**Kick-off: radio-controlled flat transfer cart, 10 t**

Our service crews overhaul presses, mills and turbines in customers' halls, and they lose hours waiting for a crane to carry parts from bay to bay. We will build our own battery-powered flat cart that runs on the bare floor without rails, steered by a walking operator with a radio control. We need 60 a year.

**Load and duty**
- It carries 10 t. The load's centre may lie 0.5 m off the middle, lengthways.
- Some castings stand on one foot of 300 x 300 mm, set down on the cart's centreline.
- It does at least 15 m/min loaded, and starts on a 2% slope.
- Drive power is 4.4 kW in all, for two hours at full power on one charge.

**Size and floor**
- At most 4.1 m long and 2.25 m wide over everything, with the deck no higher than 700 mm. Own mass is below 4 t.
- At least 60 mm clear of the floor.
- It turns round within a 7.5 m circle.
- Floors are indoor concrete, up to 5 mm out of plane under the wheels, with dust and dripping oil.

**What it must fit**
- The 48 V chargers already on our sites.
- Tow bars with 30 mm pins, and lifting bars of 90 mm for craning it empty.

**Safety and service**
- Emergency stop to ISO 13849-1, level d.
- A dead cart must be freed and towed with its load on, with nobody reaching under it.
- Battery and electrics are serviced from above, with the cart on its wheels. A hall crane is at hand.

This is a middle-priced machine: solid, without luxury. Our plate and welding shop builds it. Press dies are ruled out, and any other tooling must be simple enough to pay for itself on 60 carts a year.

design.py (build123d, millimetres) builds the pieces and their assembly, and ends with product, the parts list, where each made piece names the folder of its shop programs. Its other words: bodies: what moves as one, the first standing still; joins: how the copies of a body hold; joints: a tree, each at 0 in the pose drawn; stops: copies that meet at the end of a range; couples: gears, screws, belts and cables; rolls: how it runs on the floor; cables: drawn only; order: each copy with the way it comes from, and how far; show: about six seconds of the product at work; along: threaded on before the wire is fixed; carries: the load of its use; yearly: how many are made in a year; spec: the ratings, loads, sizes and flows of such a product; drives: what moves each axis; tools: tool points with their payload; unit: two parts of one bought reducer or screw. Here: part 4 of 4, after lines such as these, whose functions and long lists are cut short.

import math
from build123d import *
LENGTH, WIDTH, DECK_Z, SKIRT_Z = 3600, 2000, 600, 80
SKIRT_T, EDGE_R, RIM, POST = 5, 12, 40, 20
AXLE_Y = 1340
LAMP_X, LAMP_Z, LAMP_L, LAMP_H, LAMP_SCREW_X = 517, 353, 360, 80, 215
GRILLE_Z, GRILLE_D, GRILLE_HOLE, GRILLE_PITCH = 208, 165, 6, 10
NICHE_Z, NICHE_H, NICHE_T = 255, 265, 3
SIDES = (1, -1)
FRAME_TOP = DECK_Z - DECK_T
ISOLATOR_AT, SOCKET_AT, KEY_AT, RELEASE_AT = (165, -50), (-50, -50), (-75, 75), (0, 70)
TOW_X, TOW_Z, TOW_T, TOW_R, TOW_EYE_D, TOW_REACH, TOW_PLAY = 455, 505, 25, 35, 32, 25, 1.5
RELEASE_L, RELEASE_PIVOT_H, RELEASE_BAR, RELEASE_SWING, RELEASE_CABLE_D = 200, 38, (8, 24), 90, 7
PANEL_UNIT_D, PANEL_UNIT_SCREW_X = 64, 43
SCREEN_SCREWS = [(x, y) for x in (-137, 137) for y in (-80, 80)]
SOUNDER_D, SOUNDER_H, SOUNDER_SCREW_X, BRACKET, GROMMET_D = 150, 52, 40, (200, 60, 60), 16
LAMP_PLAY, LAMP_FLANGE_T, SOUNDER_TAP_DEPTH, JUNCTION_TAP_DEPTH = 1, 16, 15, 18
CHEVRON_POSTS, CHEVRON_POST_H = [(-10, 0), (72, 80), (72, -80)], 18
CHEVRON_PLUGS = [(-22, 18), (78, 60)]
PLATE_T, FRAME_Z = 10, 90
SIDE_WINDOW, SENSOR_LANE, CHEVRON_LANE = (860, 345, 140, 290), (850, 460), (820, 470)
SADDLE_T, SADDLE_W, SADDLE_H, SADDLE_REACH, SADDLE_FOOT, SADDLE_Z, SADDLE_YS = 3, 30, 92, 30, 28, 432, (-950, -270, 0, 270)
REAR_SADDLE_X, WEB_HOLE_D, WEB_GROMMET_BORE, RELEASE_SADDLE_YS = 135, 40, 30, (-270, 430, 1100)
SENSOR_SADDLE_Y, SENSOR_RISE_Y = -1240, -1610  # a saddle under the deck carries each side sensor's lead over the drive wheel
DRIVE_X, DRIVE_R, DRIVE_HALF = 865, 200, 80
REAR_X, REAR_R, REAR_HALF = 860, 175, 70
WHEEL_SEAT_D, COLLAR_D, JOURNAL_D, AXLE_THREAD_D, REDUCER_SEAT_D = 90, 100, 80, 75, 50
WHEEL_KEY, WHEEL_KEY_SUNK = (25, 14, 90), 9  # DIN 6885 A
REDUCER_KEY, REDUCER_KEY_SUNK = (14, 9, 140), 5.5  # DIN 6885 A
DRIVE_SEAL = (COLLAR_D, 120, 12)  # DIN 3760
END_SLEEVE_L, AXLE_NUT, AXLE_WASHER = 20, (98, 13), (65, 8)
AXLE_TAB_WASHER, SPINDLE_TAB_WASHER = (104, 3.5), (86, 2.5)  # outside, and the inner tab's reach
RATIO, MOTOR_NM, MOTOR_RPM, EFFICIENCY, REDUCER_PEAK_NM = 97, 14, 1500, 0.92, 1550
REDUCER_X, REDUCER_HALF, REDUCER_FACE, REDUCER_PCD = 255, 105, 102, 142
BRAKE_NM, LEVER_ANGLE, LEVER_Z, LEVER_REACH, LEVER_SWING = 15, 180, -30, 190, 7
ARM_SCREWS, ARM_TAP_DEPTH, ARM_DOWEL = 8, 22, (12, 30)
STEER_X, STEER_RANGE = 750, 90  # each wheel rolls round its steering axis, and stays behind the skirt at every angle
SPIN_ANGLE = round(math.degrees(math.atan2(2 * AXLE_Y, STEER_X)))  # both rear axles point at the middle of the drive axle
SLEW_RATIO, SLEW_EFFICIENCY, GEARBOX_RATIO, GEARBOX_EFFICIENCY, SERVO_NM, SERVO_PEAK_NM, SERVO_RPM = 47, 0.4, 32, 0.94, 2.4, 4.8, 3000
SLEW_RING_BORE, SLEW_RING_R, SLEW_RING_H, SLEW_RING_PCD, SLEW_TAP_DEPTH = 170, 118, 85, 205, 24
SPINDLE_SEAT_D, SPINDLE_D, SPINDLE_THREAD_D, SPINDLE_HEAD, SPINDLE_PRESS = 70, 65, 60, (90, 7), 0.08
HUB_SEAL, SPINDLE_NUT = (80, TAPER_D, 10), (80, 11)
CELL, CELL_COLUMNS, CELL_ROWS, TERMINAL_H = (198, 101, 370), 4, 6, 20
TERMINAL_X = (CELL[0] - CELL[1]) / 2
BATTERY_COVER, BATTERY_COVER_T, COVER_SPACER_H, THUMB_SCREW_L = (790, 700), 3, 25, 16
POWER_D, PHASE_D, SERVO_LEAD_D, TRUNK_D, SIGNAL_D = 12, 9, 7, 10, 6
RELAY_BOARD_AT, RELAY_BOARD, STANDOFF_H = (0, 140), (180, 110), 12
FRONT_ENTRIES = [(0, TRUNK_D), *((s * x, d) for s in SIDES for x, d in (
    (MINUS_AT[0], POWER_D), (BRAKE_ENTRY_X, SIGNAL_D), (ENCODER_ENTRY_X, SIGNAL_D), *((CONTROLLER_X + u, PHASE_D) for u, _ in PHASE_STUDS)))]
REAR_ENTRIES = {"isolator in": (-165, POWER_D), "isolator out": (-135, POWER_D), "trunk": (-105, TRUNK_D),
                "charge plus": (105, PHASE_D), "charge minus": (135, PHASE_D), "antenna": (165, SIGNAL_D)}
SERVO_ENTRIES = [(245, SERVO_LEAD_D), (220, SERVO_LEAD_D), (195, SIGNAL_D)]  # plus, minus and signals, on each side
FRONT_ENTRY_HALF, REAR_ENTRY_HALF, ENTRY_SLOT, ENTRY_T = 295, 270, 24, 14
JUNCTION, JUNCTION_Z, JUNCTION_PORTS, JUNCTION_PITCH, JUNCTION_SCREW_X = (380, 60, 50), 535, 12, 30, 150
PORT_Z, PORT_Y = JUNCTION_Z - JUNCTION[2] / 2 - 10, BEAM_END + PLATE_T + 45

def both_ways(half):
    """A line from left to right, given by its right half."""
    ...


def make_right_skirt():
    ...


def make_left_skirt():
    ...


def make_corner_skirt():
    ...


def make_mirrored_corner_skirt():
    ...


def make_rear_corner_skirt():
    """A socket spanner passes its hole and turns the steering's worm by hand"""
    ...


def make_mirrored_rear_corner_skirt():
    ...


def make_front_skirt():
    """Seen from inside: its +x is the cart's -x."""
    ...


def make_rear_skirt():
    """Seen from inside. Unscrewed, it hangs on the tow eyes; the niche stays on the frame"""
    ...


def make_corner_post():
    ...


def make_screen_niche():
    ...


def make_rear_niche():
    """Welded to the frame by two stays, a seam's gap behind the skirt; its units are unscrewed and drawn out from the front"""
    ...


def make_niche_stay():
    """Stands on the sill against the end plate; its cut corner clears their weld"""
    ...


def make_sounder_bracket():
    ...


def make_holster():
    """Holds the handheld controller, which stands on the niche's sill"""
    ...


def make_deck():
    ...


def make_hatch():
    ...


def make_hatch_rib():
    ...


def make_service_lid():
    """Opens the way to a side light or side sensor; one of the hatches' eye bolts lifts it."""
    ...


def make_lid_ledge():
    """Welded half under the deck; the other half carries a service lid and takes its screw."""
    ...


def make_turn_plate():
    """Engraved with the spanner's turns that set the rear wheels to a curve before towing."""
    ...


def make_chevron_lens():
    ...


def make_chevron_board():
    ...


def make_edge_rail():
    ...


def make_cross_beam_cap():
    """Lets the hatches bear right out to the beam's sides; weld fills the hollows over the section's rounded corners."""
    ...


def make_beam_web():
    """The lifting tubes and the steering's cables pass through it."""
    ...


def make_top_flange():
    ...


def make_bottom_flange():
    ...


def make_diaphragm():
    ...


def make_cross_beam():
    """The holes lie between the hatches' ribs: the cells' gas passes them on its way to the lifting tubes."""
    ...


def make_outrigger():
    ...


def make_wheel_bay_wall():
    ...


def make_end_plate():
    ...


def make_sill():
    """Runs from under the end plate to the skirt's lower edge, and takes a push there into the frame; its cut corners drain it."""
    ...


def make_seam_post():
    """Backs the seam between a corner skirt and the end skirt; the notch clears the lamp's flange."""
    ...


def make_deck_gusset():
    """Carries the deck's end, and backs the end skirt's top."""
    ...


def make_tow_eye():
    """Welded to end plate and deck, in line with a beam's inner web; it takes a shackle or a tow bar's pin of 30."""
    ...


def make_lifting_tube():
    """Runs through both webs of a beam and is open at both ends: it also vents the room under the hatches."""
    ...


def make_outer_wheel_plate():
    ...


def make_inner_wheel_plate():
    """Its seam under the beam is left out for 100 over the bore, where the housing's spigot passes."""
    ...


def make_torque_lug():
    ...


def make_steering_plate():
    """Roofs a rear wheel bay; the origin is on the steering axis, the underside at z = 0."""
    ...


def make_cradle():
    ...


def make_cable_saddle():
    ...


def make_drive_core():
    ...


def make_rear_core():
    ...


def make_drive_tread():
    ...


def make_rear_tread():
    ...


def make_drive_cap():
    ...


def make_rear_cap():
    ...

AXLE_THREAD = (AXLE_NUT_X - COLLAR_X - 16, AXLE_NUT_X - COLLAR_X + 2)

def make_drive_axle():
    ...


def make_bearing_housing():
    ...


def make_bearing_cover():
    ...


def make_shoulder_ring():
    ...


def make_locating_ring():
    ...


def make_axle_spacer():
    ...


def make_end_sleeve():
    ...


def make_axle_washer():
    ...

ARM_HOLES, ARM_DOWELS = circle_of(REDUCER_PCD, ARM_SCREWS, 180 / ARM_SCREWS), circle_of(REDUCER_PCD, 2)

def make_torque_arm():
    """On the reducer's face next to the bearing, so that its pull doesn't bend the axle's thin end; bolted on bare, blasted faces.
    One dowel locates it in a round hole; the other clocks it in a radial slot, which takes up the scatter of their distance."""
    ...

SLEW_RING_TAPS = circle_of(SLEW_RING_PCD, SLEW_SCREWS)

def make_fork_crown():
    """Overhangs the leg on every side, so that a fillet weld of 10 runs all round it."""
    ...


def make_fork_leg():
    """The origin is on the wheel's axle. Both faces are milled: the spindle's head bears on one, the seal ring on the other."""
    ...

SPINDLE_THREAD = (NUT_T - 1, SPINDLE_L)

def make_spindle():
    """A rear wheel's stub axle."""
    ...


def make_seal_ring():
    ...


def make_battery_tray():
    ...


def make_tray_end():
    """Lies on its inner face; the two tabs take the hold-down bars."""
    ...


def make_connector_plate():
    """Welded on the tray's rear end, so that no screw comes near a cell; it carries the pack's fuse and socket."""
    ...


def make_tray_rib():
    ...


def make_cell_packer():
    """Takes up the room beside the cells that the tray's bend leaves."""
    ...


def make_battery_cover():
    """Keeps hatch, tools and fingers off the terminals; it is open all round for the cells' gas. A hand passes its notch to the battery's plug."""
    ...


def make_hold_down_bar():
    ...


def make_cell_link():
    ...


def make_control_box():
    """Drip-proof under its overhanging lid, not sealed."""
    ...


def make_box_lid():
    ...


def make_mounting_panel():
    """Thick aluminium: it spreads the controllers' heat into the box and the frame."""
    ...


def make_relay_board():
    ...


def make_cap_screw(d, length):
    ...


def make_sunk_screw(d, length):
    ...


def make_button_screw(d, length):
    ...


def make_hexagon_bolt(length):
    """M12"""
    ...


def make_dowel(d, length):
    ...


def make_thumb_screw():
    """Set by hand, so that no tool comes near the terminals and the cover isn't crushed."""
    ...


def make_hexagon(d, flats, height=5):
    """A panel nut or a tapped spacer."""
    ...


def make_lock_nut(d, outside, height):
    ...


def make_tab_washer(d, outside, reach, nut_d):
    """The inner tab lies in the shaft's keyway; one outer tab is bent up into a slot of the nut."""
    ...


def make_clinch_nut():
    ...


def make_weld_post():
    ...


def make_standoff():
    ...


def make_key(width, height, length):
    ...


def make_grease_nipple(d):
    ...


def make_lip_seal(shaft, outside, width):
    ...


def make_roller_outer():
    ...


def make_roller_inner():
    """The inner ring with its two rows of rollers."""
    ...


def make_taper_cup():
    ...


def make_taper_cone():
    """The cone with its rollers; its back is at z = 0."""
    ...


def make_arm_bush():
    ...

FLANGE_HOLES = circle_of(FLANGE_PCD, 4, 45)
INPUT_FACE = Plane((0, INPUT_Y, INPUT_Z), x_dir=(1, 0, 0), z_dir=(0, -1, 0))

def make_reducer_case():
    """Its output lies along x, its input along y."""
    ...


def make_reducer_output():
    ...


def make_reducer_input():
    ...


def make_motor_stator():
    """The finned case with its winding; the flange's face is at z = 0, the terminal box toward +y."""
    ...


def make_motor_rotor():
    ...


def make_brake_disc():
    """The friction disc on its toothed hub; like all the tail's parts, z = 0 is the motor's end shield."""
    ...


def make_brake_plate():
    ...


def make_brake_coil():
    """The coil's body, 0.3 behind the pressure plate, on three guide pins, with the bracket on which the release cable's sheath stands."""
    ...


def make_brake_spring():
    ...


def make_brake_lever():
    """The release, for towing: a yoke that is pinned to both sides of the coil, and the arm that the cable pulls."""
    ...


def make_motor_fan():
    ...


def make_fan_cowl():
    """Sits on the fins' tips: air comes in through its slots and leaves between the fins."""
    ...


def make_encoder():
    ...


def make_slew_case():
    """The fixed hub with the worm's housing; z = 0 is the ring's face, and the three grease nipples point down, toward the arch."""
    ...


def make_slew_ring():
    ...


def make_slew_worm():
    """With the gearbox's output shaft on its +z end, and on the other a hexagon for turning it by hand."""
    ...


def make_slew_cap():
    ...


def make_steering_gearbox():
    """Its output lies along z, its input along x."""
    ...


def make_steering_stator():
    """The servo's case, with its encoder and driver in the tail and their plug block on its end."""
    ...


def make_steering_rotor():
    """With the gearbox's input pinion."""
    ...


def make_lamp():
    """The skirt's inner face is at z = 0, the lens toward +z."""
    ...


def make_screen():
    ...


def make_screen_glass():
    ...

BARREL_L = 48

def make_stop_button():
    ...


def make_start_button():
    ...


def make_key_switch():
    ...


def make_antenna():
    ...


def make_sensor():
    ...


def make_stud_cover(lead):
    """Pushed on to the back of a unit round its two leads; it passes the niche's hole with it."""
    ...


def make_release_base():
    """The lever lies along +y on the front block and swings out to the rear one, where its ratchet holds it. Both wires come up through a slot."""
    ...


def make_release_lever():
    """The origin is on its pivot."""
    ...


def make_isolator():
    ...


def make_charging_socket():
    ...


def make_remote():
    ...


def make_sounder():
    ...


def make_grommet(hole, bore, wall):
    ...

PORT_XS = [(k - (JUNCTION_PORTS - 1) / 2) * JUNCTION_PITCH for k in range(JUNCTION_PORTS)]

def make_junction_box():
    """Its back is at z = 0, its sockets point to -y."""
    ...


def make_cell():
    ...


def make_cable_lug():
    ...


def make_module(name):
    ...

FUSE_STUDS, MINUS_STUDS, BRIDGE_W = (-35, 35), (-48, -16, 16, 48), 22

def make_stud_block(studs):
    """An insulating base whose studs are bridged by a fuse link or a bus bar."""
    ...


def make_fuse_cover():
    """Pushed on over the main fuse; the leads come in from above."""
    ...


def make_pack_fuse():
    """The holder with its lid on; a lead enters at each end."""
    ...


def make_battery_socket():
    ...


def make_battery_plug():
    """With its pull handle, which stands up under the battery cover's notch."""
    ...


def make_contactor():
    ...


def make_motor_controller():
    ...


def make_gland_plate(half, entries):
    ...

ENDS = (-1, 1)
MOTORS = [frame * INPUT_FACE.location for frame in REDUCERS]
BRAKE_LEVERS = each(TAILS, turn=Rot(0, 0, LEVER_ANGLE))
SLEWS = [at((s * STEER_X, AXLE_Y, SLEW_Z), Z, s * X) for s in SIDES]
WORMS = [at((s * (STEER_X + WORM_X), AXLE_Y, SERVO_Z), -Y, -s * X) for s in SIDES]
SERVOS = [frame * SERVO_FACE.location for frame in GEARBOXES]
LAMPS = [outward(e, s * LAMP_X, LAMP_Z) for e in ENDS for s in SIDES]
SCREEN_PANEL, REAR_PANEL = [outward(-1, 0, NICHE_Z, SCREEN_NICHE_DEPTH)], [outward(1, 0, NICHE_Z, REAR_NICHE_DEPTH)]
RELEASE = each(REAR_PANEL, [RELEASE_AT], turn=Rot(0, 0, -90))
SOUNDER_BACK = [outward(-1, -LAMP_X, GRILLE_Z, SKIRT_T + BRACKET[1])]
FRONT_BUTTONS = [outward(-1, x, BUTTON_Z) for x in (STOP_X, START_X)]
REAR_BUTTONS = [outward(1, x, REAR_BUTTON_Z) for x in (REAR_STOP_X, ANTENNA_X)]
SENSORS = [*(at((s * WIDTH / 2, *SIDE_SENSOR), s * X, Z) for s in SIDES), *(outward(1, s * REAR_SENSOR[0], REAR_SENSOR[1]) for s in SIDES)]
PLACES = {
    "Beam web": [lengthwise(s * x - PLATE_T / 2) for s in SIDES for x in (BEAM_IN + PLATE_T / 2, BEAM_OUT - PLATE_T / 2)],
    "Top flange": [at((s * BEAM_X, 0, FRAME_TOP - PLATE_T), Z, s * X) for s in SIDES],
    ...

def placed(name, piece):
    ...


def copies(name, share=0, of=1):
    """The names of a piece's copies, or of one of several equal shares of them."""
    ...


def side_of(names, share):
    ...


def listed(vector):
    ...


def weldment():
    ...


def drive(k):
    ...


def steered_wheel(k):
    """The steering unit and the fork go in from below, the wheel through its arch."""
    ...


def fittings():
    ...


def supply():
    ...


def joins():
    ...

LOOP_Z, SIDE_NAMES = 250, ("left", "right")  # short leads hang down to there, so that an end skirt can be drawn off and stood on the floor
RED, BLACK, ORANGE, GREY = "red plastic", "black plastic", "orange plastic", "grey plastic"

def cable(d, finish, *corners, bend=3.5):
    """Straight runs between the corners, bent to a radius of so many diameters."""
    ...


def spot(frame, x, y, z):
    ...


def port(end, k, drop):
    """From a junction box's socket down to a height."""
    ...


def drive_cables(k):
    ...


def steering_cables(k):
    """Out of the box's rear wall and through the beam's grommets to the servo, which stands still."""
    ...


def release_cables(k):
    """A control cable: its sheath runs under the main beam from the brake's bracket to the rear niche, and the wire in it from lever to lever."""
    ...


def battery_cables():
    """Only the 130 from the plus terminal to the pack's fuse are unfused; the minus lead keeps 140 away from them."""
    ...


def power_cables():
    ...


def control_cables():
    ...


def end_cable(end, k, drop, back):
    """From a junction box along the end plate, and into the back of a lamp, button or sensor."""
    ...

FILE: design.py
def lighting_cables():
    result = [end_cable(-1, 6, LOOP_Z - 110, spot(SCREEN_PANEL[0], -60, 0, -44))]
    result += [end_cable(-1, 8 - n, LOOP_Z - 15 * n, spot(frame, 0, 0, -BARREL_L)) for n, frame in enumerate(FRONT_BUTTONS)]
    result.append(cable(SIGNAL_D, GREY, *port(1, 8, spot(REAR_PANEL[0], *KEY_AT, 0)[2] + 9)))
    result.append(cable(SIGNAL_D, GREY, *port(1, 6, RELEASE[0].position.Z + math.sqrt((PANEL_UNIT_D / 2) ** 2 - PORT_XS[6] ** 2))))
    result.append(end_cable(1, 3, LOOP_Z + 20, spot(REAR_BUTTONS[0], 0, 0, -BARREL_L)))
    sounder = spot(SOUNDER_BACK[0], 0, 0, NICHE_T + 3)
    result.append(cable(SIGNAL_D, GREY, *port(-1, 3, 440), (-400, -PORT_Y, 440), (-400, -PORT_Y, GRILLE_Z), (-LAMP_X, -PORT_Y, GRILLE_Z), sounder))
    for k, s in enumerate(SIDES):
        socket = lambda n: n if s < 0 else JUNCTION_PORTS - 1 - n
        result += [end_cable(e, socket(2), 450, spot(LAMPS[2 * j + k], 0, 0, -SKIRT_T - 35)) for j, e in enumerate(ENDS)]
        result.append(end_cable(1, socket(1), 460, spot(SENSORS[2 + k], 0, 0, -BARREL_L)))
        sensor, x, z = spot(SENSORS[k], 0, 0, -BARREL_L), s * SENSOR_LANE[0], SENSOR_LANE[1]
        saddle = [(x, SENSOR_SADDLE_Y + e * SADDLE_W, FRAME_TOP - SADDLE_REACH + SADDLE_T + SIGNAL_D / 2 + 1) for e in ENDS]
        result.append(cable(SIGNAL_D, GREY, *port(-1, socket(1), z), (x, -PORT_Y, z), (x, SENSOR_RISE_Y, z), *saddle, (x, *sensor[1:]), sensor))
        pads = [[spot(frame, *plug, -back) for back in (0, 90)] for frame in PLACES["Chevron board"][3 * k:3 * k + 3] for plug in CHEVRON_PLUGS]
        x, z, (pad, behind) = s * CHEVRON_LANE[0], CHEVRON_LANE[1], pads[0]
        result.append(cable(SIGNAL_D, GREY, *port(-1, socket(0), z), (x, -PORT_Y, z), (x, -900, z), (behind[0], -700, behind[2]), behind, pad))
        result += [cable(SIGNAL_D, GREY, *pads[n], *pads[n + 1][::-1]) for n in (1, 3)]
    return result


# ======== What each piece is made of, or bought as ========
BODY_PAINT, DECK_PAINT, BLACK_PAINT, WHEEL_PAINT = "#ee6a2c paint", "#a8434f paint", "black paint", "#c6c8d0 paint"
S235, S355, C45, CRMO, DC01 = "mild steel S235", "structural steel S355", "steel C45", "alloy steel 42CrMo4", "steel DC01"
TREAD_GRADE = "cast polyurethane rubber (ISO 1629 AU), 95 Shore A, cured at 110 C"
MADE = [
    (S355, BODY_PAINT, ["Beam web", "Top flange", "Bottom flange", "Diaphragm", "Cross beam", "Cross beam cap", "Outrigger", "Torque lug", "Tow eye"]),
    (S235, BODY_PAINT, ["Edge rail", "Lid ledge", "Cradle", "Cable saddle", "Sill", "Seam post", "Deck gusset", "Left skirt", "Right skirt", "Front skirt", "Rear skirt",
                        "Corner skirt", "Mirrored corner skirt", "Rear corner skirt", "Mirrored rear corner skirt", "Corner post", "Screen niche", "Rear niche", "Niche stay",
                        "Sounder bracket", "Holster"]),
    (S235, DECK_PAINT, ["Deck", "Service lid"]),
    (S355, DECK_PAINT, ["Hatch", "Hatch rib"]),
    (S235, BLACK_PAINT, ["Lifting tube", "Battery tray", "Tray end", "Tray rib", "Connector plate"]),
    (S355, BLACK_PAINT, ["Wheel bay wall", "End plate", "Outer wheel plate", "Inner wheel plate", "Steering plate", "Torque arm", "Fork crown", "Fork leg"]),
    (S235, "zinc steel", ["Axle washer", "Bearing cover", "Drive cap", "Rear cap"]),
    (C45, "blackened steel", ["Axle spacer", "End sleeve", "Seal ring", "Locating ring", "Shoulder ring"]),
    (CRMO, "steel", ["Drive axle", "Spindle"]),
    ("cast steel", WHEEL_PAINT, ["Drive core", "Rear core"]),
    # The treads are TREAD_GRADE, bonded to the core's milled, blasted and primed rim
    ("rubber PU", "#2b2b2e rubber", ["Drive tread", "Rear tread"]),
    ("ductile iron", BLACK_PAINT, ["Bearing housing"]),
    (DC01, "light grey paint", ["Control box", "Box lid"]),
    ("aluminium 5052-H32", "aluminium", ["Mounting panel", "Turn plate"]),
    ("copper", "copper", ["Cell link"]),
    ("acetal (POM)", "white plastic", ["Hold-down bar"]),
    ("rubber EPDM", "black rubber", ["Cell packer"]),
    ("PC", "clear", ["Battery cover"]),
    ("acrylic", "#ffd9cc plastic", ["Chevron lens"]),
    ("FR4", "green plastic", ["Relay board", "Chevron board"]),
]

# Screws in wheels, axles, housings, torque arms, motors and slewing drives are set with thread-locking compound
SCREWS = {
    "Hatch screw": "ISO10642 M10x20", "Chevron screw": "ISO4762 M4x10", "Housing screw": "ISO4762 M20x40", "Cover screw": "ISO4762 M8x25", "Drive cap screw": "ISO10642 M10x35",
    "Axle screw": "ISO4762 M16x40", "Arm screw": "ISO4017 M12x35 8.8", "Eye screw": "ISO4762 M20x80", "Motor screw": "ISO4762 M12x30", "Slew screw": "ISO4762 M12x110",
    "Crown screw": "ISO4762 M12x50", "Rear cap screw": "ISO10642 M10x35", "Tray screw": "ISO4762 M10x16", "Bar screw": "ISO4762 M8x25", "Terminal screw": "ISO4762 M10x20",
    "Clinch nut": "CLINCH M5", "Lid screw": "ISO7380 M5x8", "Box screw": "ISO4762 M10x25", "Gland plate screw": "ISO4762 M5x12", "Panel screw": "ISO4762 M5x12",
    "Board screw": "ISO4762 M3x8", "Lamp screw": "ISO7380 M6x20", "Screen screw": "ISO4762 M4x8", "Sounder screw": "ISO4762 M5x16", "Flange screw": "ISO7380 M5x12",
    "Junction screw": "ISO4762 M6x25", "Flange nut": "CLINCH M5", "End screw": "ISO7380 M8x16", "Side screw": "ISO7380 M5x12",
    "Arm dowel": "ISO2338 12x30", "Pack fuse screw": "ISO4762 M5x12", "Socket screw": "ISO4762 M5x35"}
SCREW_FINISH = {"Hatch screw": DECK_PAINT, **dict.fromkeys(("Lamp screw", "End screw", "Side screw"), "#c8501e paint"),
                **dict.fromkeys(("Drive cap screw", "Rear cap screw"), "blackened steel")}
MOTOR = f"brushless brake motor 48 V 2.2 kW 1500 rpm IEC 100 B5, with Hall sensors, 24 V {BRAKE_NM} N m spring brake with cable release, fan and encoder"
REDUCER = "helical-bevel gear reducer KA77, 97 : 1, 1550 N m, hollow shaft 50"
STEERING = ("worm slewing drive WEA7, 47 : 1, 3500 N m, 220 kN axial, 14 kN m tilting, with hexagon end, right-angle planetary gearbox 32 : 1 "
            "and servo motor 48 V 750 W 3000 rpm with geared multi-turn absolute encoder, CAN driver and safe torque off")
ROLLER, TAPER, HMI = "spherical roller bearing 22216 W33, 80 x 140 x 33", "tapered roller bearing 33013, 65 x 100 x 27", "touch screen 10.4 inch 24 V 10 W"
ISOLATOR, SOCKET, MAIN_FUSE = "battery isolator switch 48 V 250 A with terminal cover", "charging socket 48 V 80 A with terminal cover", "fuse 200 A 80 V in its covered holder"
BATTERY_CONNECTOR = "battery connector 175 A, two poles, keyed for 48 V, with pull handle"
RELEASE_UNIT = "hand brake lever with ratchet and release button, 25 stroke, with equaliser for two control cables and position switch 24 V"
MOTOR_PARTS = ["Motor stator", "Motor rotor", "Brake disc", "Brake plate", "Brake coil", "Brake spring", "Brake lever", "Motor fan", "Fan cowl", "Encoder"]
STEERING_PARTS = ["Slew case", "Slew ring", "Slew worm", "Slew cap", "Steering gearbox", "Steering stator", "Steering rotor"]


def thread(d, pitch, start, end, spots=((0, 0),), male=False, frame=Location()):
    return [{"male": male, "d": d, "pitch": pitch, "from": listed(spot(frame, x, y, start)), "to": listed(spot(frame, x, y, end))} for x, y in spots]


def bought(name, finish, grams, material="steel", threads=None):
    return {"bought": name, "finish": finish, "material": material, "grams": grams, **({"threads": threads} if threads else {})}


def pair(x):
    return [(s * x, 0) for s in SIDES]


BUTTON_THREAD = thread(22, 1.5, 0, -18, male=True)
LAMP_THREADS = thread(6, 1, 0, -LAMP_FLANGE_T, pair(LAMP_SCREW_X))
BOUGHT = {
    "Weld post": bought("flanged weld standoff M4 x 18", "zinc steel", 12, threads=thread(4, 0.7, CHEVRON_POST_H, 4)),
    "Housing seal": bought("lip seal DIN 3760 100 x 120 x 12", "black rubber", 70, "rubber NBR"),
    "Cover seal": bought("lip seal DIN 3760 100 x 120 x 12", "black rubber", 70, "rubber NBR"),
    "Hub seal": bought("lip seal DIN 3760 80 x 100 x 10", "black rubber", 45, "rubber NBR"),
    "Grease nipple": bought("grease nipple DIN 71412 M8", "zinc steel", 5, threads=thread(8, 1.25, 0, -6, male=True)),
    "Roller bearing outer": bought(ROLLER, "steel", 750),
    "Roller bearing inner": bought(ROLLER, "steel", 1350),
    "Taper bearing cup": bought(TAPER, "steel", 230),
    "Taper bearing cone": bought(TAPER, "steel", 550),
    "Axle tab washer": bought("tab washer DIN 5406 MB15", "steel", 36),
    "Spindle tab washer": bought("tab washer DIN 5406 MB12", "steel", 25),
    "Axle nut": bought("bearing nut DIN 981 KM15, M75x2", "blackened steel", 290, threads=thread(AXLE_THREAD_D, 2, 0, AXLE_NUT[1])),
    "Spindle nut": bought("bearing nut DIN 981 KM12, M60x2", "blackened steel", 170, threads=thread(SPINDLE_THREAD_D, 2, 0, SPINDLE_NUT[1])),
    "Wheel key": bought("parallel key DIN 6885 A 25 x 14 x 90", "steel", 235),
    "Reducer key": bought("parallel key DIN 6885 A 14 x 9 x 140", "steel", 135),
    "Reducer case": bought(REDUCER, "#35577d paint", 43000, "cast iron", [
        *(t for s in SIDES for t in thread(12, 1.75, s * REDUCER_FACE, s * (REDUCER_FACE - ARM_TAP_DEPTH), ARM_HOLES, frame=Plane.YZ.location)),
        *thread(12, 1.75, 0, 18, FLANGE_HOLES, frame=INPUT_FACE.location)]),
    "Reducer output": bought(REDUCER, "steel", 12000),
    "Reducer input": bought(REDUCER, "steel", 2000),
    "Arm bush": bought("rubber-metal bush 20 x 50 x 50", "black rubber", 340),
    "Motor stator": bought(MOTOR, "#35577d paint", 17000, "aluminium"),
    "Motor rotor": bought(MOTOR, "steel", 7500),
    "Brake disc": bought(MOTOR, "#5a4636 plastic", 400),
    "Brake plate": bought(MOTOR, "steel", 900),
    "Brake coil": bought(MOTOR, "zinc steel", 3800),
    "Brake spring": bought(MOTOR, "blackened steel", 10),
    "Brake lever": bought(MOTOR, "zinc steel", 200),
    "Motor fan": bought(MOTOR, "black plastic", 150, "PA6"),
    "Fan cowl": bought(MOTOR, "#35577d paint", 900),
    "Encoder": bought(MOTOR, "aluminium", 250, "aluminium"),
    "Slew case": bought(STEERING, BLACK_PAINT, 21000, "ductile iron"),
    "Slew ring": bought(STEERING, "blackened steel", 12500, threads=thread(12, 1.75, 0, SLEW_TAP_DEPTH, SLEW_RING_TAPS)),
    "Slew worm": bought(STEERING, "steel", 3700),
    "Slew cap": bought(STEERING, BLACK_PAINT, 400, "ductile iron"),
    "Steering gearbox": bought(STEERING, "dark grey paint", 4500),
    "Steering stator": bought(STEERING, BLACK_PAINT, 2800, "aluminium"),
    "Steering rotor": bought(STEERING, "steel", 1200),
    "Cell": bought("sealed lead-acid traction cell 2 V 250 Ah", "#3f8f45 plastic", 17500, "PP", thread(10, 1.5, CELL[2] + TERMINAL_H, CELL[2], pair(TERMINAL_X))),
    "Cover spacer": bought("hexagon spacer M8 x 25, tapped through", "zinc steel", 20, threads=thread(8, 1.25, 0, COVER_SPACER_H)),
    "Battery cover screw": bought("knurled nylon thumb screw M8 x 16", "black plastic", 6, "PA6", thread(8, 1.25, 0, -THUMB_SCREW_L, male=True)),
    "Cable lug": bought("crimp cable lug 35 mm2 M10", "copper", 25, "copper"),
    "Front gland plate": bought("cable gland plate with 13 gripping grommets", "black plastic", 350, "PA6", thread(5, 0.8, 0, ENTRY_T, pair(FRONT_ENTRY_HALF))),
    "Rear gland plate": bought("cable gland plate with 12 gripping grommets", "black plastic", 250, "PA6", thread(5, 0.8, 0, ENTRY_T, pair(REAR_ENTRY_HALF))),
    "Motor controller": bought("brushless motor controller 48 V 150 A, CAN, safe torque off", "aluminium", 2200, "aluminium"),
    "Pack fuse": bought("class T fuse 300 A 160 V DC, breaks 20 kA, in its covered holder", "#b8352b plastic", 550, "PBT-GF30 V0"),
    "Battery socket": bought(BATTERY_CONNECTOR, "blue plastic", 180, "PC V0"),
    "Battery plug": bought(BATTERY_CONNECTOR, "blue plastic", 220, "PC V0"),
    "Main fuse": bought(MAIN_FUSE, "#b8352b plastic", 300, "PBT-GF30 V0"),
    "Fuse cover": bought(MAIN_FUSE, "clear", 30, "PC V0"),
    "Minus bus": bought("bus bar 250 A with four M10 studs", "black plastic", 350, "bakelite"),
    "Contactor": bought("DC contactor 48 V 200 A with mirror contact, coil 24 V 12 W", "dark grey plastic", 1100, "bakelite"),
    "Converter": bought("DC converter 48 V to 24 V 350 W", "aluminium", 1100, "aluminium"),
    "PLC": bought("PLC 24 V 8 W with CAN, 14 inputs and 10 outputs", "#4b5a66 plastic", 400, "PC-ABS V0"),
    "Radio receiver": bought("radio receiver 24 V 3 W with two-channel stop output", "yellow plastic", 300, "PC-ABS V0"),
    "Charge manager": bought("charge manager 48 V 50 A, self-supplied and fused, with drive inhibit", "blue plastic", 300, "PC-ABS V0"),
    "Terminal strip": bought("terminal strip, 32 ways 10 A", "grey plastic", 200, "PA6 V0"),
    "Charge fuse": bought("fuse 63 A 80 V in its holder", "#b8352b plastic", 60, "PA6 V0"),
    "Control fuse": bought("fuse 15 A 80 V in its holder", "#b8352b plastic", 40, "PA6 V0"),
    "Steering fuse": bought("fuse block with two fuses 40 A 80 V and a minus bar", "#b8352b plastic", 180, "PA6 V0"),
    "Safety relay": bought("two-channel safety relay 24 V 3 W, force-guided contacts 6 A, monitored reset and feedback loop, PL e", "yellow plastic", 250, "PC-ABS V0"),
    "Standoff": bought("hexagon spacer M3 x 12, male and female", "brass", 3, "brass", thread(3, 0.5, 0, -6, male=True) + thread(3, 0.5, STANDOFF_H, 4)),
    "Head lamp": bought("LED lamp 24 V 6 W, white", "#fff0d8 plastic", 650, "PC", LAMP_THREADS),
    "Tail lamp": bought("LED lamp 24 V 6 W, red", "#e8483c plastic", 650, "PC", LAMP_THREADS),
    "Screen": bought(HMI, "#a9adb3 plastic", 1200, "PC-ABS", thread(4, 0.7, 0, 6.5, SCREEN_SCREWS)),
    "Screen glass": bought(HMI, "#4d6f96 plastic", 200, "glass"),
    "Grommet": bought("cable grommet 6 x 16 for a 3 wall", "black rubber", 2, "rubber EPDM"),
    "Wall grommet": bought("gripping cable grommet 6 x 16 for a 10 wall", "black rubber", 4, "rubber EPDM"),
    "Web grommet": bought("cable grommet 30 x 40 for a 10 wall", "black rubber", 12, "rubber EPDM"),
    "Sounder": bought("travel alarm sounder 24 V 10 W", "black plastic", 700, "ABS", thread(5, 0.8, 0, SOUNDER_TAP_DEPTH, pair(SOUNDER_SCREW_X))),
    "Stop button": bought("latching emergency stop button 22 mm, two normally closed contacts, 24 V 3 A", "#5e1414 plastic", 60, "PA6", BUTTON_THREAD),
    "Start button": bought("lit push button 22 mm 24 V 3 A, start and reset", "#4f9468 plastic", 50, "PA6", BUTTON_THREAD),
    "Key switch": bought("key switch 22 mm 48 V 3 A", "chrome", 80, "zinc", BUTTON_THREAD),
    "Antenna": bought("puck antenna 433 MHz", "black plastic", 60, "ABS", BUTTON_THREAD),
    "Button nut": bought("panel nut M22x1.5", "zinc steel", 10, threads=thread(22, 1.5, 0, 5)),
    "Obstacle sensor": bought("diffuse photoelectric sensor M30 24 V IP66", "#b5281c plastic", 110, "PBT-GF30", thread(30, 1.5, 0, -18, male=True)),
    "Sensor nut": bought("panel nut M30x1.5", "zinc steel", 16, threads=thread(30, 1.5, 0, 5)),
    "Isolator": bought(ISOLATOR, "red plastic", 400, "PA6-GF30"),
    "Isolator cover": bought(ISOLATOR, "black plastic", 30, "PA6 V0"),
    "Charging socket": bought(SOCKET, "black plastic", 250, "PA6-GF30"),
    "Socket cover": bought(SOCKET, "black plastic", 30, "PA6 V0"),
    "Release base": bought(RELEASE_UNIT, "zinc steel", 900),
    "Release lever": bought(RELEASE_UNIT, "yellow paint", 350),
    "Junction box": bought("junction box with 12 keyed M12 sockets 24 V", "dark grey plastic", 700, "PBT-GF30", thread(6, 1, 0, JUNCTION_TAP_DEPTH, pair(JUNCTION_SCREW_X))),
    "Handheld controller": bought("handheld radio transmitter with stop button", "#d8a520 plastic", 300, "PA6-GF30"),
}
PIECES = {
    **{name: {"folder": name.lower().replace(" ", "_").replace("-", "_"), "material": material, "finish": finish} for material, finish, names in MADE for name in names},
    **{name: {"bought": standard, **({"finish": SCREW_FINISH[name]} if name in SCREW_FINISH else {})} for name, standard in SCREWS.items()},
    **BOUGHT}
PIECES["Drive axle"]["threads"] = thread(AXLE_THREAD_D, 2, *AXLE_THREAD, male=True)
PIECES["Spindle"]["threads"] = thread(SPINDLE_THREAD_D, 2, *SPINDLE_THREAD, male=True)


# ======== What moves ========
def motion():
    # The frame stands on its four wheels without springs: it and the treads yield to a floor that is 6 out of plane, 25 with the load
    bodies, joints = {"frame": ["Deck-1"]}, []
    for k, (s, side) in enumerate(zip(SIDES, SIDE_NAMES)):
        bodies[f"{side} drive"] = side_of(["Drive core", "Drive tread", "Drive cap", "Drive cap screw", "Drive axle", "Shoulder ring", "Axle spacer", "End sleeve", "Axle tab washer",
                                           "Axle nut", "Wheel key", "Reducer key", "Roller bearing inner", "Reducer output", "Axle washer", "Axle screw"], k)
        bodies[f"{side} rotor"] = side_of(["Motor rotor", "Reducer input", "Brake disc", "Motor fan"], k)
        bodies[f"{side} fork"] = side_of(["Slew ring", "Fork crown", "Crown screw", "Fork leg", "Spindle", "Seal ring", "Taper bearing cone", "Spindle tab washer", "Spindle nut"], k)
        bodies[f"{side} rear"] = side_of(["Rear core", "Rear tread", "Rear cap", "Rear cap screw", "Hub seal", "Taper bearing cup"], k)
        bodies[f"{side} worm shaft"], bodies[f"{side} servo rotor"] = copies("Slew worm", k, 2), copies("Steering rotor", k, 2)
        bodies[f"{side} brake arm"] = copies("Brake lever", k, 2)
        joints += [
            {"name": f"{side} brake", "type": "hinge", "on": "frame", "moves": f"{side} brake arm", "at": listed(spot(BRAKE_LEVERS[k], 0, 0, LEVER_Z)),
             "axis": listed(BRAKE_LEVERS[k].y_axis.direction), "range": [0, LEVER_SWING]},
            {"name": f"{side} wheel", "type": "hinge", "on": "frame", "moves": f"{side} drive", "at": [s * DRIVE_X, -AXLE_Y, DRIVE_R], "axis": [1, 0, 0]},
            {"name": f"{side} motor", "type": "hinge", "on": "frame", "moves": f"{side} rotor", "at": listed(MOTORS[k].position), "axis": [0, 1, 0]},
            {"name": f"{side} steering", "type": "hinge", "on": "frame", "moves": f"{side} fork", "at": listed(SLEWS[k].position), "axis": [0, 0, 1], "range": [-STEER_RANGE, STEER_RANGE]},
            {"name": f"{side} worm", "type": "hinge", "on": "frame", "moves": f"{side} worm shaft", "at": listed(WORMS[k].position), "axis": [0, s, 0]},
            {"name": f"{side} servo", "type": "hinge", "on": "frame", "moves": f"{side} servo rotor", "at": listed(SERVOS[k].position), "axis": [1, 0, 0]},
            {"name": f"{side} rear wheel", "type": "hinge", "on": f"{side} fork", "moves": f"{side} rear", "at": [s * REAR_X, AXLE_Y, REAR_R], "axis": [1, 0, 0]}]
    # For towing, the lever in the rear niche lifts both brakes by cable and stays on its ratchet; a spanner on each worm's hexagon sets the rear wheels.
    bodies["release handle"] = copies("Release lever")
    joints.append({"name": "brake release", "type": "hinge", "on": "frame", "moves": "release handle", "at": listed(PLACES["Release lever"][0].position),
                   "axis": listed(RELEASE[0].x_axis.direction), "range": [0, RELEASE_SWING], "holds_by": ["Release base-1", "Release lever-1"]})
    return bodies, joints


BODIES, JOINTS = motion()
PAYLOAD_KG = 10000
NUMBERED_SIDES = tuple(enumerate(SIDE_NAMES, 1))
STEER_GAIN = GEARBOX_RATIO * GEARBOX_EFFICIENCY * SLEW_RATIO * SLEW_EFFICIENCY

if __name__ == "__main__":
    assembly = Compound(children=[
        *placed("Beam web", make_beam_web()),  # Beam web
        *placed("Top flange", make_top_flange()),  # Top flange
        *placed("Bottom flange", make_bottom_flange()),  # Bottom flange
        *placed("Diaphragm", make_diaphragm()),  # Diaphragm
        *placed("Cross beam", make_cross_beam()),  # Cross beam
        *placed("Cross beam cap", make_cross_beam_cap()),  # Cross beam cap
        *placed("Outrigger", make_outrigger()),  # Outrigger
        *placed("Wheel bay wall", make_wheel_bay_wall()),  # Wheel bay wall
        *placed("End plate", make_end_plate()),  # End plate
        *placed("Sill", make_sill()),  # Sill
        *placed("Seam post", make_seam_post()),  # Seam post
        *placed("Deck gusset", make_deck_gusset()),  # Deck gusset
        *placed("Tow eye", make_tow_eye()),  # Tow eye
        *placed("Niche stay", make_niche_stay()),  # Niche stay
        *placed("Edge rail", make_edge_rail()),  # Edge rail
        *placed("Lifting tube", make_lifting_tube()),  # Lifting tube
        *placed("Outer wheel plate", make_outer_wheel_plate()),  # Outer wheel plate
        *placed("Inner wheel plate", make_inner_wheel_plate()),  # Inner wheel plate
        *placed("Torque lug", make_torque_lug()),  # Torque lug
        *placed("Steering plate", make_steering_plate()),  # Steering plate
        *placed("Cradle", make_cradle()),  # Cradle
        *placed("Cable saddle", make_cable_saddle()),  # Cable saddle
        *placed("Deck", make_deck()),  # Deck
        *placed("Hatch", make_hatch()),  # Hatch
        *placed("Hatch rib", make_hatch_rib()),  # Hatch rib
        *placed("Service lid", make_service_lid()),  # Service lid
        *placed("Lid ledge", make_lid_ledge()),  # Lid ledge
        *placed("Hatch screw", make_sunk_screw(10, 20)),  # Hatch screw
        *placed("Left skirt", make_left_skirt()),  # Left skirt
        *placed("Right skirt", make_right_skirt()),  # Right skirt
        *placed("Side screw", make_button_screw(5, 12)),  # Side screw
        *placed("Front skirt", make_front_skirt()),  # Front skirt
        *placed("Rear skirt", make_rear_skirt()),  # Rear skirt
        *placed("End screw", make_button_screw(8, 16)),  # End screw
        *placed("Corner skirt", make_corner_skirt()),  # Corner skirt
        *placed("Mirrored corner skirt", make_mirrored_corner_skirt()),  # Mirrored corner skirt
        *placed("Rear corner skirt", make_rear_corner_skirt()),  # Rear corner skirt
        *placed("Mirrored rear corner skirt", make_mirrored_rear_corner_skirt()),  # Mirrored rear corner skirt
        *placed("Corner post", make_corner_post()),  # Corner post
        *placed("Turn plate", make_turn_plate()),  # Turn plate
        *placed("Screen niche", make_screen_niche()),  # Screen niche
        *placed("Rear niche", make_rear_niche()),  # Rear niche
        *placed("Sounder bracket", make_sounder_bracket()),  # Sounder bracket
        *placed("Holster", make_holster()),  # Holster
        *placed("Weld post", make_weld_post()),  # Weld post
        *placed("Chevron lens", make_chevron_lens()),  # Chevron lens
        *placed("Chevron board", make_chevron_board()),  # Chevron board
        *placed("Chevron screw", make_cap_screw(4, 10)),  # Chevron screw
        *placed("Bearing housing", make_bearing_housing()),  # Bearing housing
        *placed("Housing screw", make_cap_screw(20, 40)),  # Housing screw
        *placed("Bearing cover", make_bearing_cover()),  # Bearing cover
        *placed("Cover screw", make_cap_screw(8, 25)),  # Cover screw
        *placed("Housing seal", make_lip_seal(*DRIVE_SEAL)),  # Housing seal
        *placed("Cover seal", make_lip_seal(*DRIVE_SEAL)),  # Cover seal
        *placed("Grease nipple", make_grease_nipple(8)),  # Grease nipple
        *placed("Roller bearing outer", make_roller_outer()),  # Roller bearing outer
        *placed("Roller bearing inner", make_roller_inner()),  # Roller bearing inner
        *placed("Locating ring", make_locating_ring()),  # Locating ring
        *placed("Drive axle", make_drive_axle()),  # Drive axle
        *placed("Shoulder ring", make_shoulder_ring()),  # Shoulder ring
        *placed("Axle spacer", make_axle_spacer()),  # Axle spacer
        *placed("End sleeve", make_end_sleeve()),  # End sleeve
        *placed("Axle tab washer", make_tab_washer(AXLE_THREAD_D, *AXLE_TAB_WASHER, AXLE_NUT[0])),  # Axle tab washer
        *placed("Axle nut", make_lock_nut(AXLE_THREAD_D, *AXLE_NUT)),  # Axle nut
        *placed("Wheel key", make_key(*WHEEL_KEY)),  # Wheel key
        *placed("Reducer key", make_key(*REDUCER_KEY)),  # Reducer key
        *placed("Drive core", make_drive_core()),  # Drive core
        *placed("Drive tread", make_drive_tread()),  # Drive tread
        *placed("Drive cap", make_drive_cap()),  # Drive cap
        *placed("Drive cap screw", make_sunk_screw(10, 35)),  # Drive cap screw
        *placed("Reducer case", make_reducer_case()),  # Reducer case
        *placed("Reducer output", make_reducer_output()),  # Reducer output
        *placed("Reducer input", make_reducer_input()),  # Reducer input
        *placed("Axle washer", make_axle_washer()),  # Axle washer
        *placed("Axle screw", make_cap_screw(16, 40)),  # Axle screw
        *placed("Torque arm", make_torque_arm()),  # Torque arm
        *placed("Arm screw", make_hexagon_bolt(35)),  # Arm screw
        *placed("Arm dowel", make_dowel(*ARM_DOWEL)),  # Arm dowel
        *placed("Arm bush", make_arm_bush()),  # Arm bush
        *placed("Eye screw", make_cap_screw(20, 80)),  # Eye screw
        *placed("Motor stator", make_motor_stator()),  # Motor stator
        *placed("Motor rotor", make_motor_rotor()),  # Motor rotor
        *placed("Motor screw", make_cap_screw(12, 30)),  # Motor screw
        *placed("Brake disc", make_brake_disc()),  # Brake disc
        *placed("Brake plate", make_brake_plate()),  # Brake plate
        *placed("Brake coil", make_brake_coil()),  # Brake coil
        *placed("Brake spring", make_brake_spring()),  # Brake spring
        *placed("Brake lever", make_brake_lever()),  # Brake lever
        *placed("Motor fan", make_motor_fan()),  # Motor fan
        *placed("Fan cowl", make_fan_cowl()),  # Fan cowl
        *placed("Encoder", make_encoder()),  # Encoder
        *placed("Slew case", make_slew_case()),  # Slew case
        *placed("Slew ring", make_slew_ring()),  # Slew ring
        *placed("Slew worm", make_slew_worm()),  # Slew worm
        *placed("Slew cap", make_slew_cap()),  # Slew cap
        *placed("Steering gearbox", make_steering_gearbox()),  # Steering gearbox
        *placed("Steering stator", make_steering_stator()),  # Steering stator
        *placed("Steering rotor", make_steering_rotor()),  # Steering rotor
        *placed("Slew screw", make_cap_screw(12, 110)),  # Slew screw
        *placed("Fork crown", make_fork_crown()),  # Fork crown
        *placed("Crown screw", make_cap_screw(12, 50)),  # Crown screw
        *placed("Fork leg", make_fork_leg()),  # Fork leg
        *placed("Spindle", make_spindle()),  # Spindle
        *placed("Seal ring", make_seal_ring()),  # Seal ring
        *placed("Hub seal", make_lip_seal(*HUB_SEAL)),  # Hub seal
        *placed("Taper bearing cup", make_taper_cup()),  # Taper bearing cup
        *placed("Taper bearing cone", make_taper_cone()),  # Taper bearing cone
        *placed("Spindle tab washer", make_tab_washer(SPINDLE_THREAD_D, *SPINDLE_TAB_WASHER, SPINDLE_NUT[0])),  # Spindle tab washer
        *placed("Spindle nut", make_lock_nut(SPINDLE_THREAD_D, *SPINDLE_NUT)),  # Spindle nut
        *placed("Rear core", make_rear_core()),  # Rear core
        *placed("Rear tread", make_rear_tread()),  # Rear tread
        *placed("Rear cap", make_rear_cap()),  # Rear cap
        *placed("Rear cap screw", make_sunk_screw(10, 35)),  # Rear cap screw
        *placed("Battery tray", make_battery_tray()),  # Battery tray
        *placed("Tray end", make_tray_end()),  # Tray end
        *placed("Tray rib", make_tray_rib()),  # Tray rib
        *placed("Cell packer", make_cell_packer()),  # Cell packer
        *placed("Tray screw", make_cap_screw(10, 16)),  # Tray screw
        *placed("Cell", make_cell()),  # Cell
        *placed("Hold-down bar", make_hold_down_bar()),  # Hold-down bar
        *placed("Bar screw", make_cap_screw(8, 25)),  # Bar screw
        *placed("Cover spacer", make_hexagon(8, 13, COVER_SPACER_H)),  # Cover spacer
        *placed("Battery cover", make_battery_cover()),  # Battery cover
        *placed("Battery cover screw", make_thumb_screw()),  # Battery cover screw
        *placed("Cell link", make_cell_link()),  # Cell link
        *placed("Cable lug", make_cable_lug()),  # Cable lug
        *placed("Connector plate", make_connector_plate()),  # Connector plate
        *placed("Pack fuse", make_pack_fuse()),  # Pack fuse
        *placed("Pack fuse screw", make_cap_screw(5, 12)),  # Pack fuse screw
        *placed("Battery socket", make_battery_socket()),  # Battery socket
        *placed("Socket screw", make_cap_screw(5, 35)),  # Socket screw
        *placed("Battery plug", make_battery_plug()),  # Battery plug
        *placed("Terminal screw", make_cap_screw(10, 20)),  # Terminal screw
        *placed("Control box", make_control_box()),  # Control box
        *placed("Clinch nut", make_clinch_nut()),  # Clinch nut
        *placed("Box lid", make_box_lid()),  # Box lid
        *placed("Lid screw", make_button_screw(5, 8)),  # Lid screw
        *placed("Box screw", make_cap_screw(10, 25)),  # Box screw
        *placed("Mounting panel", make_mounting_panel()),  # Mounting panel
        *placed("Front gland plate", make_gland_plate(FRONT_ENTRY_HALF, FRONT_ENTRIES)),  # Front gland plate
        *placed("Rear gland plate", make_gland_plate(REAR_ENTRY_HALF, [*REAR_ENTRIES.values(), *both_ways(SERVO_ENTRIES)])),  # Rear gland plate
        *placed("Gland plate screw", make_cap_screw(5, 12)),  # Gland plate screw
        *placed("Motor controller", make_motor_controller()),  # Motor controller
        *placed("Main fuse", make_stud_block(FUSE_STUDS)),  # Main fuse
        *placed("Fuse cover", make_fuse_cover()),  # Fuse cover
        *placed("Minus bus", make_stud_block(MINUS_STUDS)),  # Minus bus
        *placed("Contactor", make_contactor()),  # Contactor
        *placed("Converter", make_module("Converter")),  # Converter
        *placed("PLC", make_module("PLC")),  # PLC
        *placed("Radio receiver", make_module("Radio receiver")),  # Radio receiver
        *placed("Charge manager", make_module("Charge manager")),  # Charge manager
        *placed("Terminal strip", make_module("Terminal strip")),  # Terminal strip
        *placed("Charge fuse", make_module("Charge fuse")),  # Charge fuse
        *placed("Control fuse", make_module("Control fuse")),  # Control fuse
        *placed("Steering fuse", make_module("Steering fuse")),  # Steering fuse
        *placed("Safety relay", make_module("Safety relay")),  # Safety relay
        *placed("Panel screw", make_cap_screw(5, 12)),  # Panel screw
        *placed("Standoff", make_standoff()),  # Standoff
        *placed("Relay board", make_relay_board()),  # Relay board
        *placed("Board screw", make_cap_screw(3, 8)),  # Board screw
        *placed("Head lamp", make_lamp()),  # Head lamp
        *placed("Tail lamp", make_lamp()),  # Tail lamp
        *placed("Lamp screw", make_button_screw(6, 20)),  # Lamp screw
        *placed("Screen", make_screen()),  # Screen
        *placed("Screen glass", make_screen_glass()),  # Screen glass
        *placed("Screen screw", make_cap_screw(4, 8)),  # Screen screw
        *placed("Grommet", make_grommet(GROMMET_D, SIGNAL_D, NICHE_T)),  # Grommet
        *placed("Wall grommet", make_grommet(GROMMET_D, SIGNAL_D, PLATE_T)),  # Wall grommet
        *placed("Web grommet", make_grommet(WEB_HOLE_D, WEB_GROMMET_BORE, PLATE_T)),  # Web grommet
        *placed("Sounder", make_sounder()),  # Sounder
        *placed("Sounder screw", make_cap_screw(5, 16)),  # Sounder screw
        *placed("Stop button", make_stop_button()),  # Stop button
        *placed("Start button", make_start_button()),  # Start button
        *placed("Key switch", make_key_switch()),  # Key switch
        *placed("Antenna", make_antenna()),  # Antenna
        *placed("Button nut", make_hexagon(22, 27)),  # Button nut
        *placed("Obstacle sensor", make_sensor()),  # Obstacle sensor
        *placed("Sensor nut", make_hexagon(30, 36)),  # Sensor nut
        *placed("Isolator", make_isolator()),  # Isolator
        *placed("Charging socket", make_charging_socket()),  # Charging socket
        *placed("Isolator cover", make_stud_cover(POWER_D)),  # Isolator cover
        *placed("Socket cover", make_stud_cover(PHASE_D)),  # Socket cover
        *placed("Release base", make_release_base()),  # Release base
        *placed("Release lever", make_release_lever()),  # Release lever
        *placed("Flange screw", make_button_screw(5, 12)),  # Flange screw
        *placed("Flange nut", make_clinch_nut()),  # Flange nut
        *placed("Junction box", make_junction_box()),  # Junction box
        *placed("Junction screw", make_cap_screw(6, 25)),  # Junction screw
        *placed("Handheld controller", make_remote()),  # Handheld controller
    ])

product = {
    "name": "10 t trackless flat transfer cart",
    "yearly": 60,
    "pieces": PIECES,
    "bodies": BODIES,
    "joins": joins(),
    "joints": JOINTS,
    "stops": [{"joint": "brake release", "at": angle, "between": ["Release lever-1", "Release base-1"]} for angle in (0, RELEASE_SWING)],
    "couples": [*({"follows": f"{side} {follower}", "drive": f"{side} {driver}", "ratio": ratio, "between": [f"{fast}-{n}", f"{slow}-{n}"], "unit": True}
                  for n, side in NUMBERED_SIDES for follower, driver, ratio, fast, slow in (
                      ("motor", "wheel", RATIO, "Reducer input", "Reducer output"),
                      ("worm", "steering", SLEW_RATIO, "Slew worm", "Slew ring"),
                      ("servo", "worm", GEARBOX_RATIO, "Steering rotor", "Slew worm"))),
                *({"follows": f"{side} brake", "drive": "brake release", "ratio": LEVER_SWING / RELEASE_SWING, "cable": True}
                  for n, side in NUMBERED_SIDES)],
    # The brakes give 1455 N m at each wheel, under the reducer's limit. The steering's worms lock themselves; a loaded tread scrubs at 690 N m.
    "drives": [*({"joint": f"{side} wheel", "by": [f"Motor stator-{n}", f"Motor rotor-{n}"], "rated": round(MOTOR_NM * RATIO * EFFICIENCY), "peak": REDUCER_PEAK_NM,
                  "speed": round(6 * MOTOR_RPM / RATIO), "brake": True} for n, side in NUMBERED_SIDES),
               *({"joint": f"{side} steering", "by": [f"Steering stator-{n}", f"Steering rotor-{n}"], "rated": round(SERVO_NM * STEER_GAIN), "peak": round(SERVO_PEAK_NM * STEER_GAIN),
                  "speed": round(6 * SERVO_RPM / GEARBOX_RATIO / SLEW_RATIO)} for n, side in NUMBERED_SIDES)],
    # In a curve the PLC points both rear axles at one spot on the drive axle's line, and gives each drive wheel its own speed.
    # For a spin it sets the left wheel to +74 degrees and the right to -74, and runs the drive wheels against each other: loaded, that asks 6.3 of their 10.8 kN m.
    "rolls": {"along": [0, -1, 0], "wheels": [["left wheel", "Drive tread-1"], ["right wheel", "Drive tread-2"], ["left rear wheel", "Rear tread-1"], ["right rear wheel", "Rear tread-2"]]},
    "tools": [{"on": "Hatch-2", "at": [0, 0, DECK_Z], "payload_kg": PAYLOAD_KG}],
    "carries": [{"on": ["Deck-1", *copies("Hatch")], "newtons": 9.81 * PAYLOAD_KG}],

    # 48 V: 24 cells, 250 Ah. On the tray a 300 A fuse clears a short, and a two-pole plug parts the pack from the cart: it is pulled before any work on the 48 V side.
    #   Plus runs on through the 200 A main fuse, isolator and contactor to both controllers, minus through the bus bar, in 35 mm2.
    #   Each motor (55 A, 70 A peak) has three phases of 16 mm2 from its 150 A controller; its encoder and Hall sensors have one cable to the same controller.
    #   Each steering servo (18 A, 36 A peak) has its own driver: plus and minus of 6 mm2 come from the contactor through a 40 A fuse, and one cable from the strip
    #   brings CAN and safe torque off.
    #   The charging socket feeds the battery through the charge manager and a 63 A fuse, 50 A in 16 mm2. The manager has its own minus lead to the bus bar,
    #   so it lives on the battery and measures it with key and isolator off.
    #   Behind the isolator a 15 A fuse feeds the converter and the controllers' key inputs, which charge their capacitors before the contactor closes.
    # 24 V: from the converter, 14 A, whose remote input the key switch closes through the strip. Its output goes only to the relay board, in 4 mm2, and leaves by four fuses:
    #   5 A for contactor (0.5 A) and brakes (1.25 A each), 3 A for lamps (1.4 A with the chevrons) and sounder (0.4 A), 2 A for screen, buttons and sensors,
    #   and 2 A for PLC, radio and safety relay.
    #   Both stop buttons and the radio's stop output lie in series in both channels of the safety relay. One of its outputs feeds the board's relays for contactor and brakes,
    #   the other the safe torque off of both controllers and both servos. It closes again only on the start button, and only if the contactor's mirror contact shows it open.
    #   The PLC reads the safety relay and the release lever's switch, and doesn't drive while the brakes are lifted by hand.
    #   It works the board's relays for contactor, brakes, lamps and sounder, and commands controllers and servos by CAN.
    #   One multicore trunk runs from the terminal strip to each junction box; screen, buttons, switches, lamps, sounder and sensors plug in there, one multicore cable each.
    #   The motors' fans sit on their shafts. No electric lead crosses a moving joint.
    "cables": [*battery_cables(), *power_cables(), *drive_cables(0), *drive_cables(1), *steering_cables(0), *steering_cables(1), *control_cables(), *lighting_cables(),
               *release_cables(0), *release_cables(1)],
    # The weldments are painted before anything is fitted, and each tab washer's tab is bent up after its nut is set
    "order": [*weldment(), *drive(0), *drive(1), *steered_wheel(0), *steered_wheel(1), *fittings(), *supply()],
    "show": [{"light": True, "seconds": 0.5}, {"move": {"roll": 1200}, "seconds": 2},
             {"move": {"left steering": SPIN_ANGLE, "right steering": -SPIN_ANGLE}, "seconds": 1},
             {"move": {"left steering": 0, "right steering": 0}, "seconds": 1}, {"move": {"roll": 0}, "seconds": 2}],
    "spec": {"size": [LENGTH + TOW_REACH + TOW_R, WIDTH, DECK_Z], "grams": 3500000, "volts": 48, "watts": 4400, "run_hours": 2,
             "loads": [{"joint": f"{side} {axis}", "newton_metres": peak} for _, side in NUMBERED_SIDES
                       for axis, peak in (("wheel", REDUCER_PEAK_NM), ("steering", round(SERVO_PEAK_NM * STEER_GAIN)))]},
}
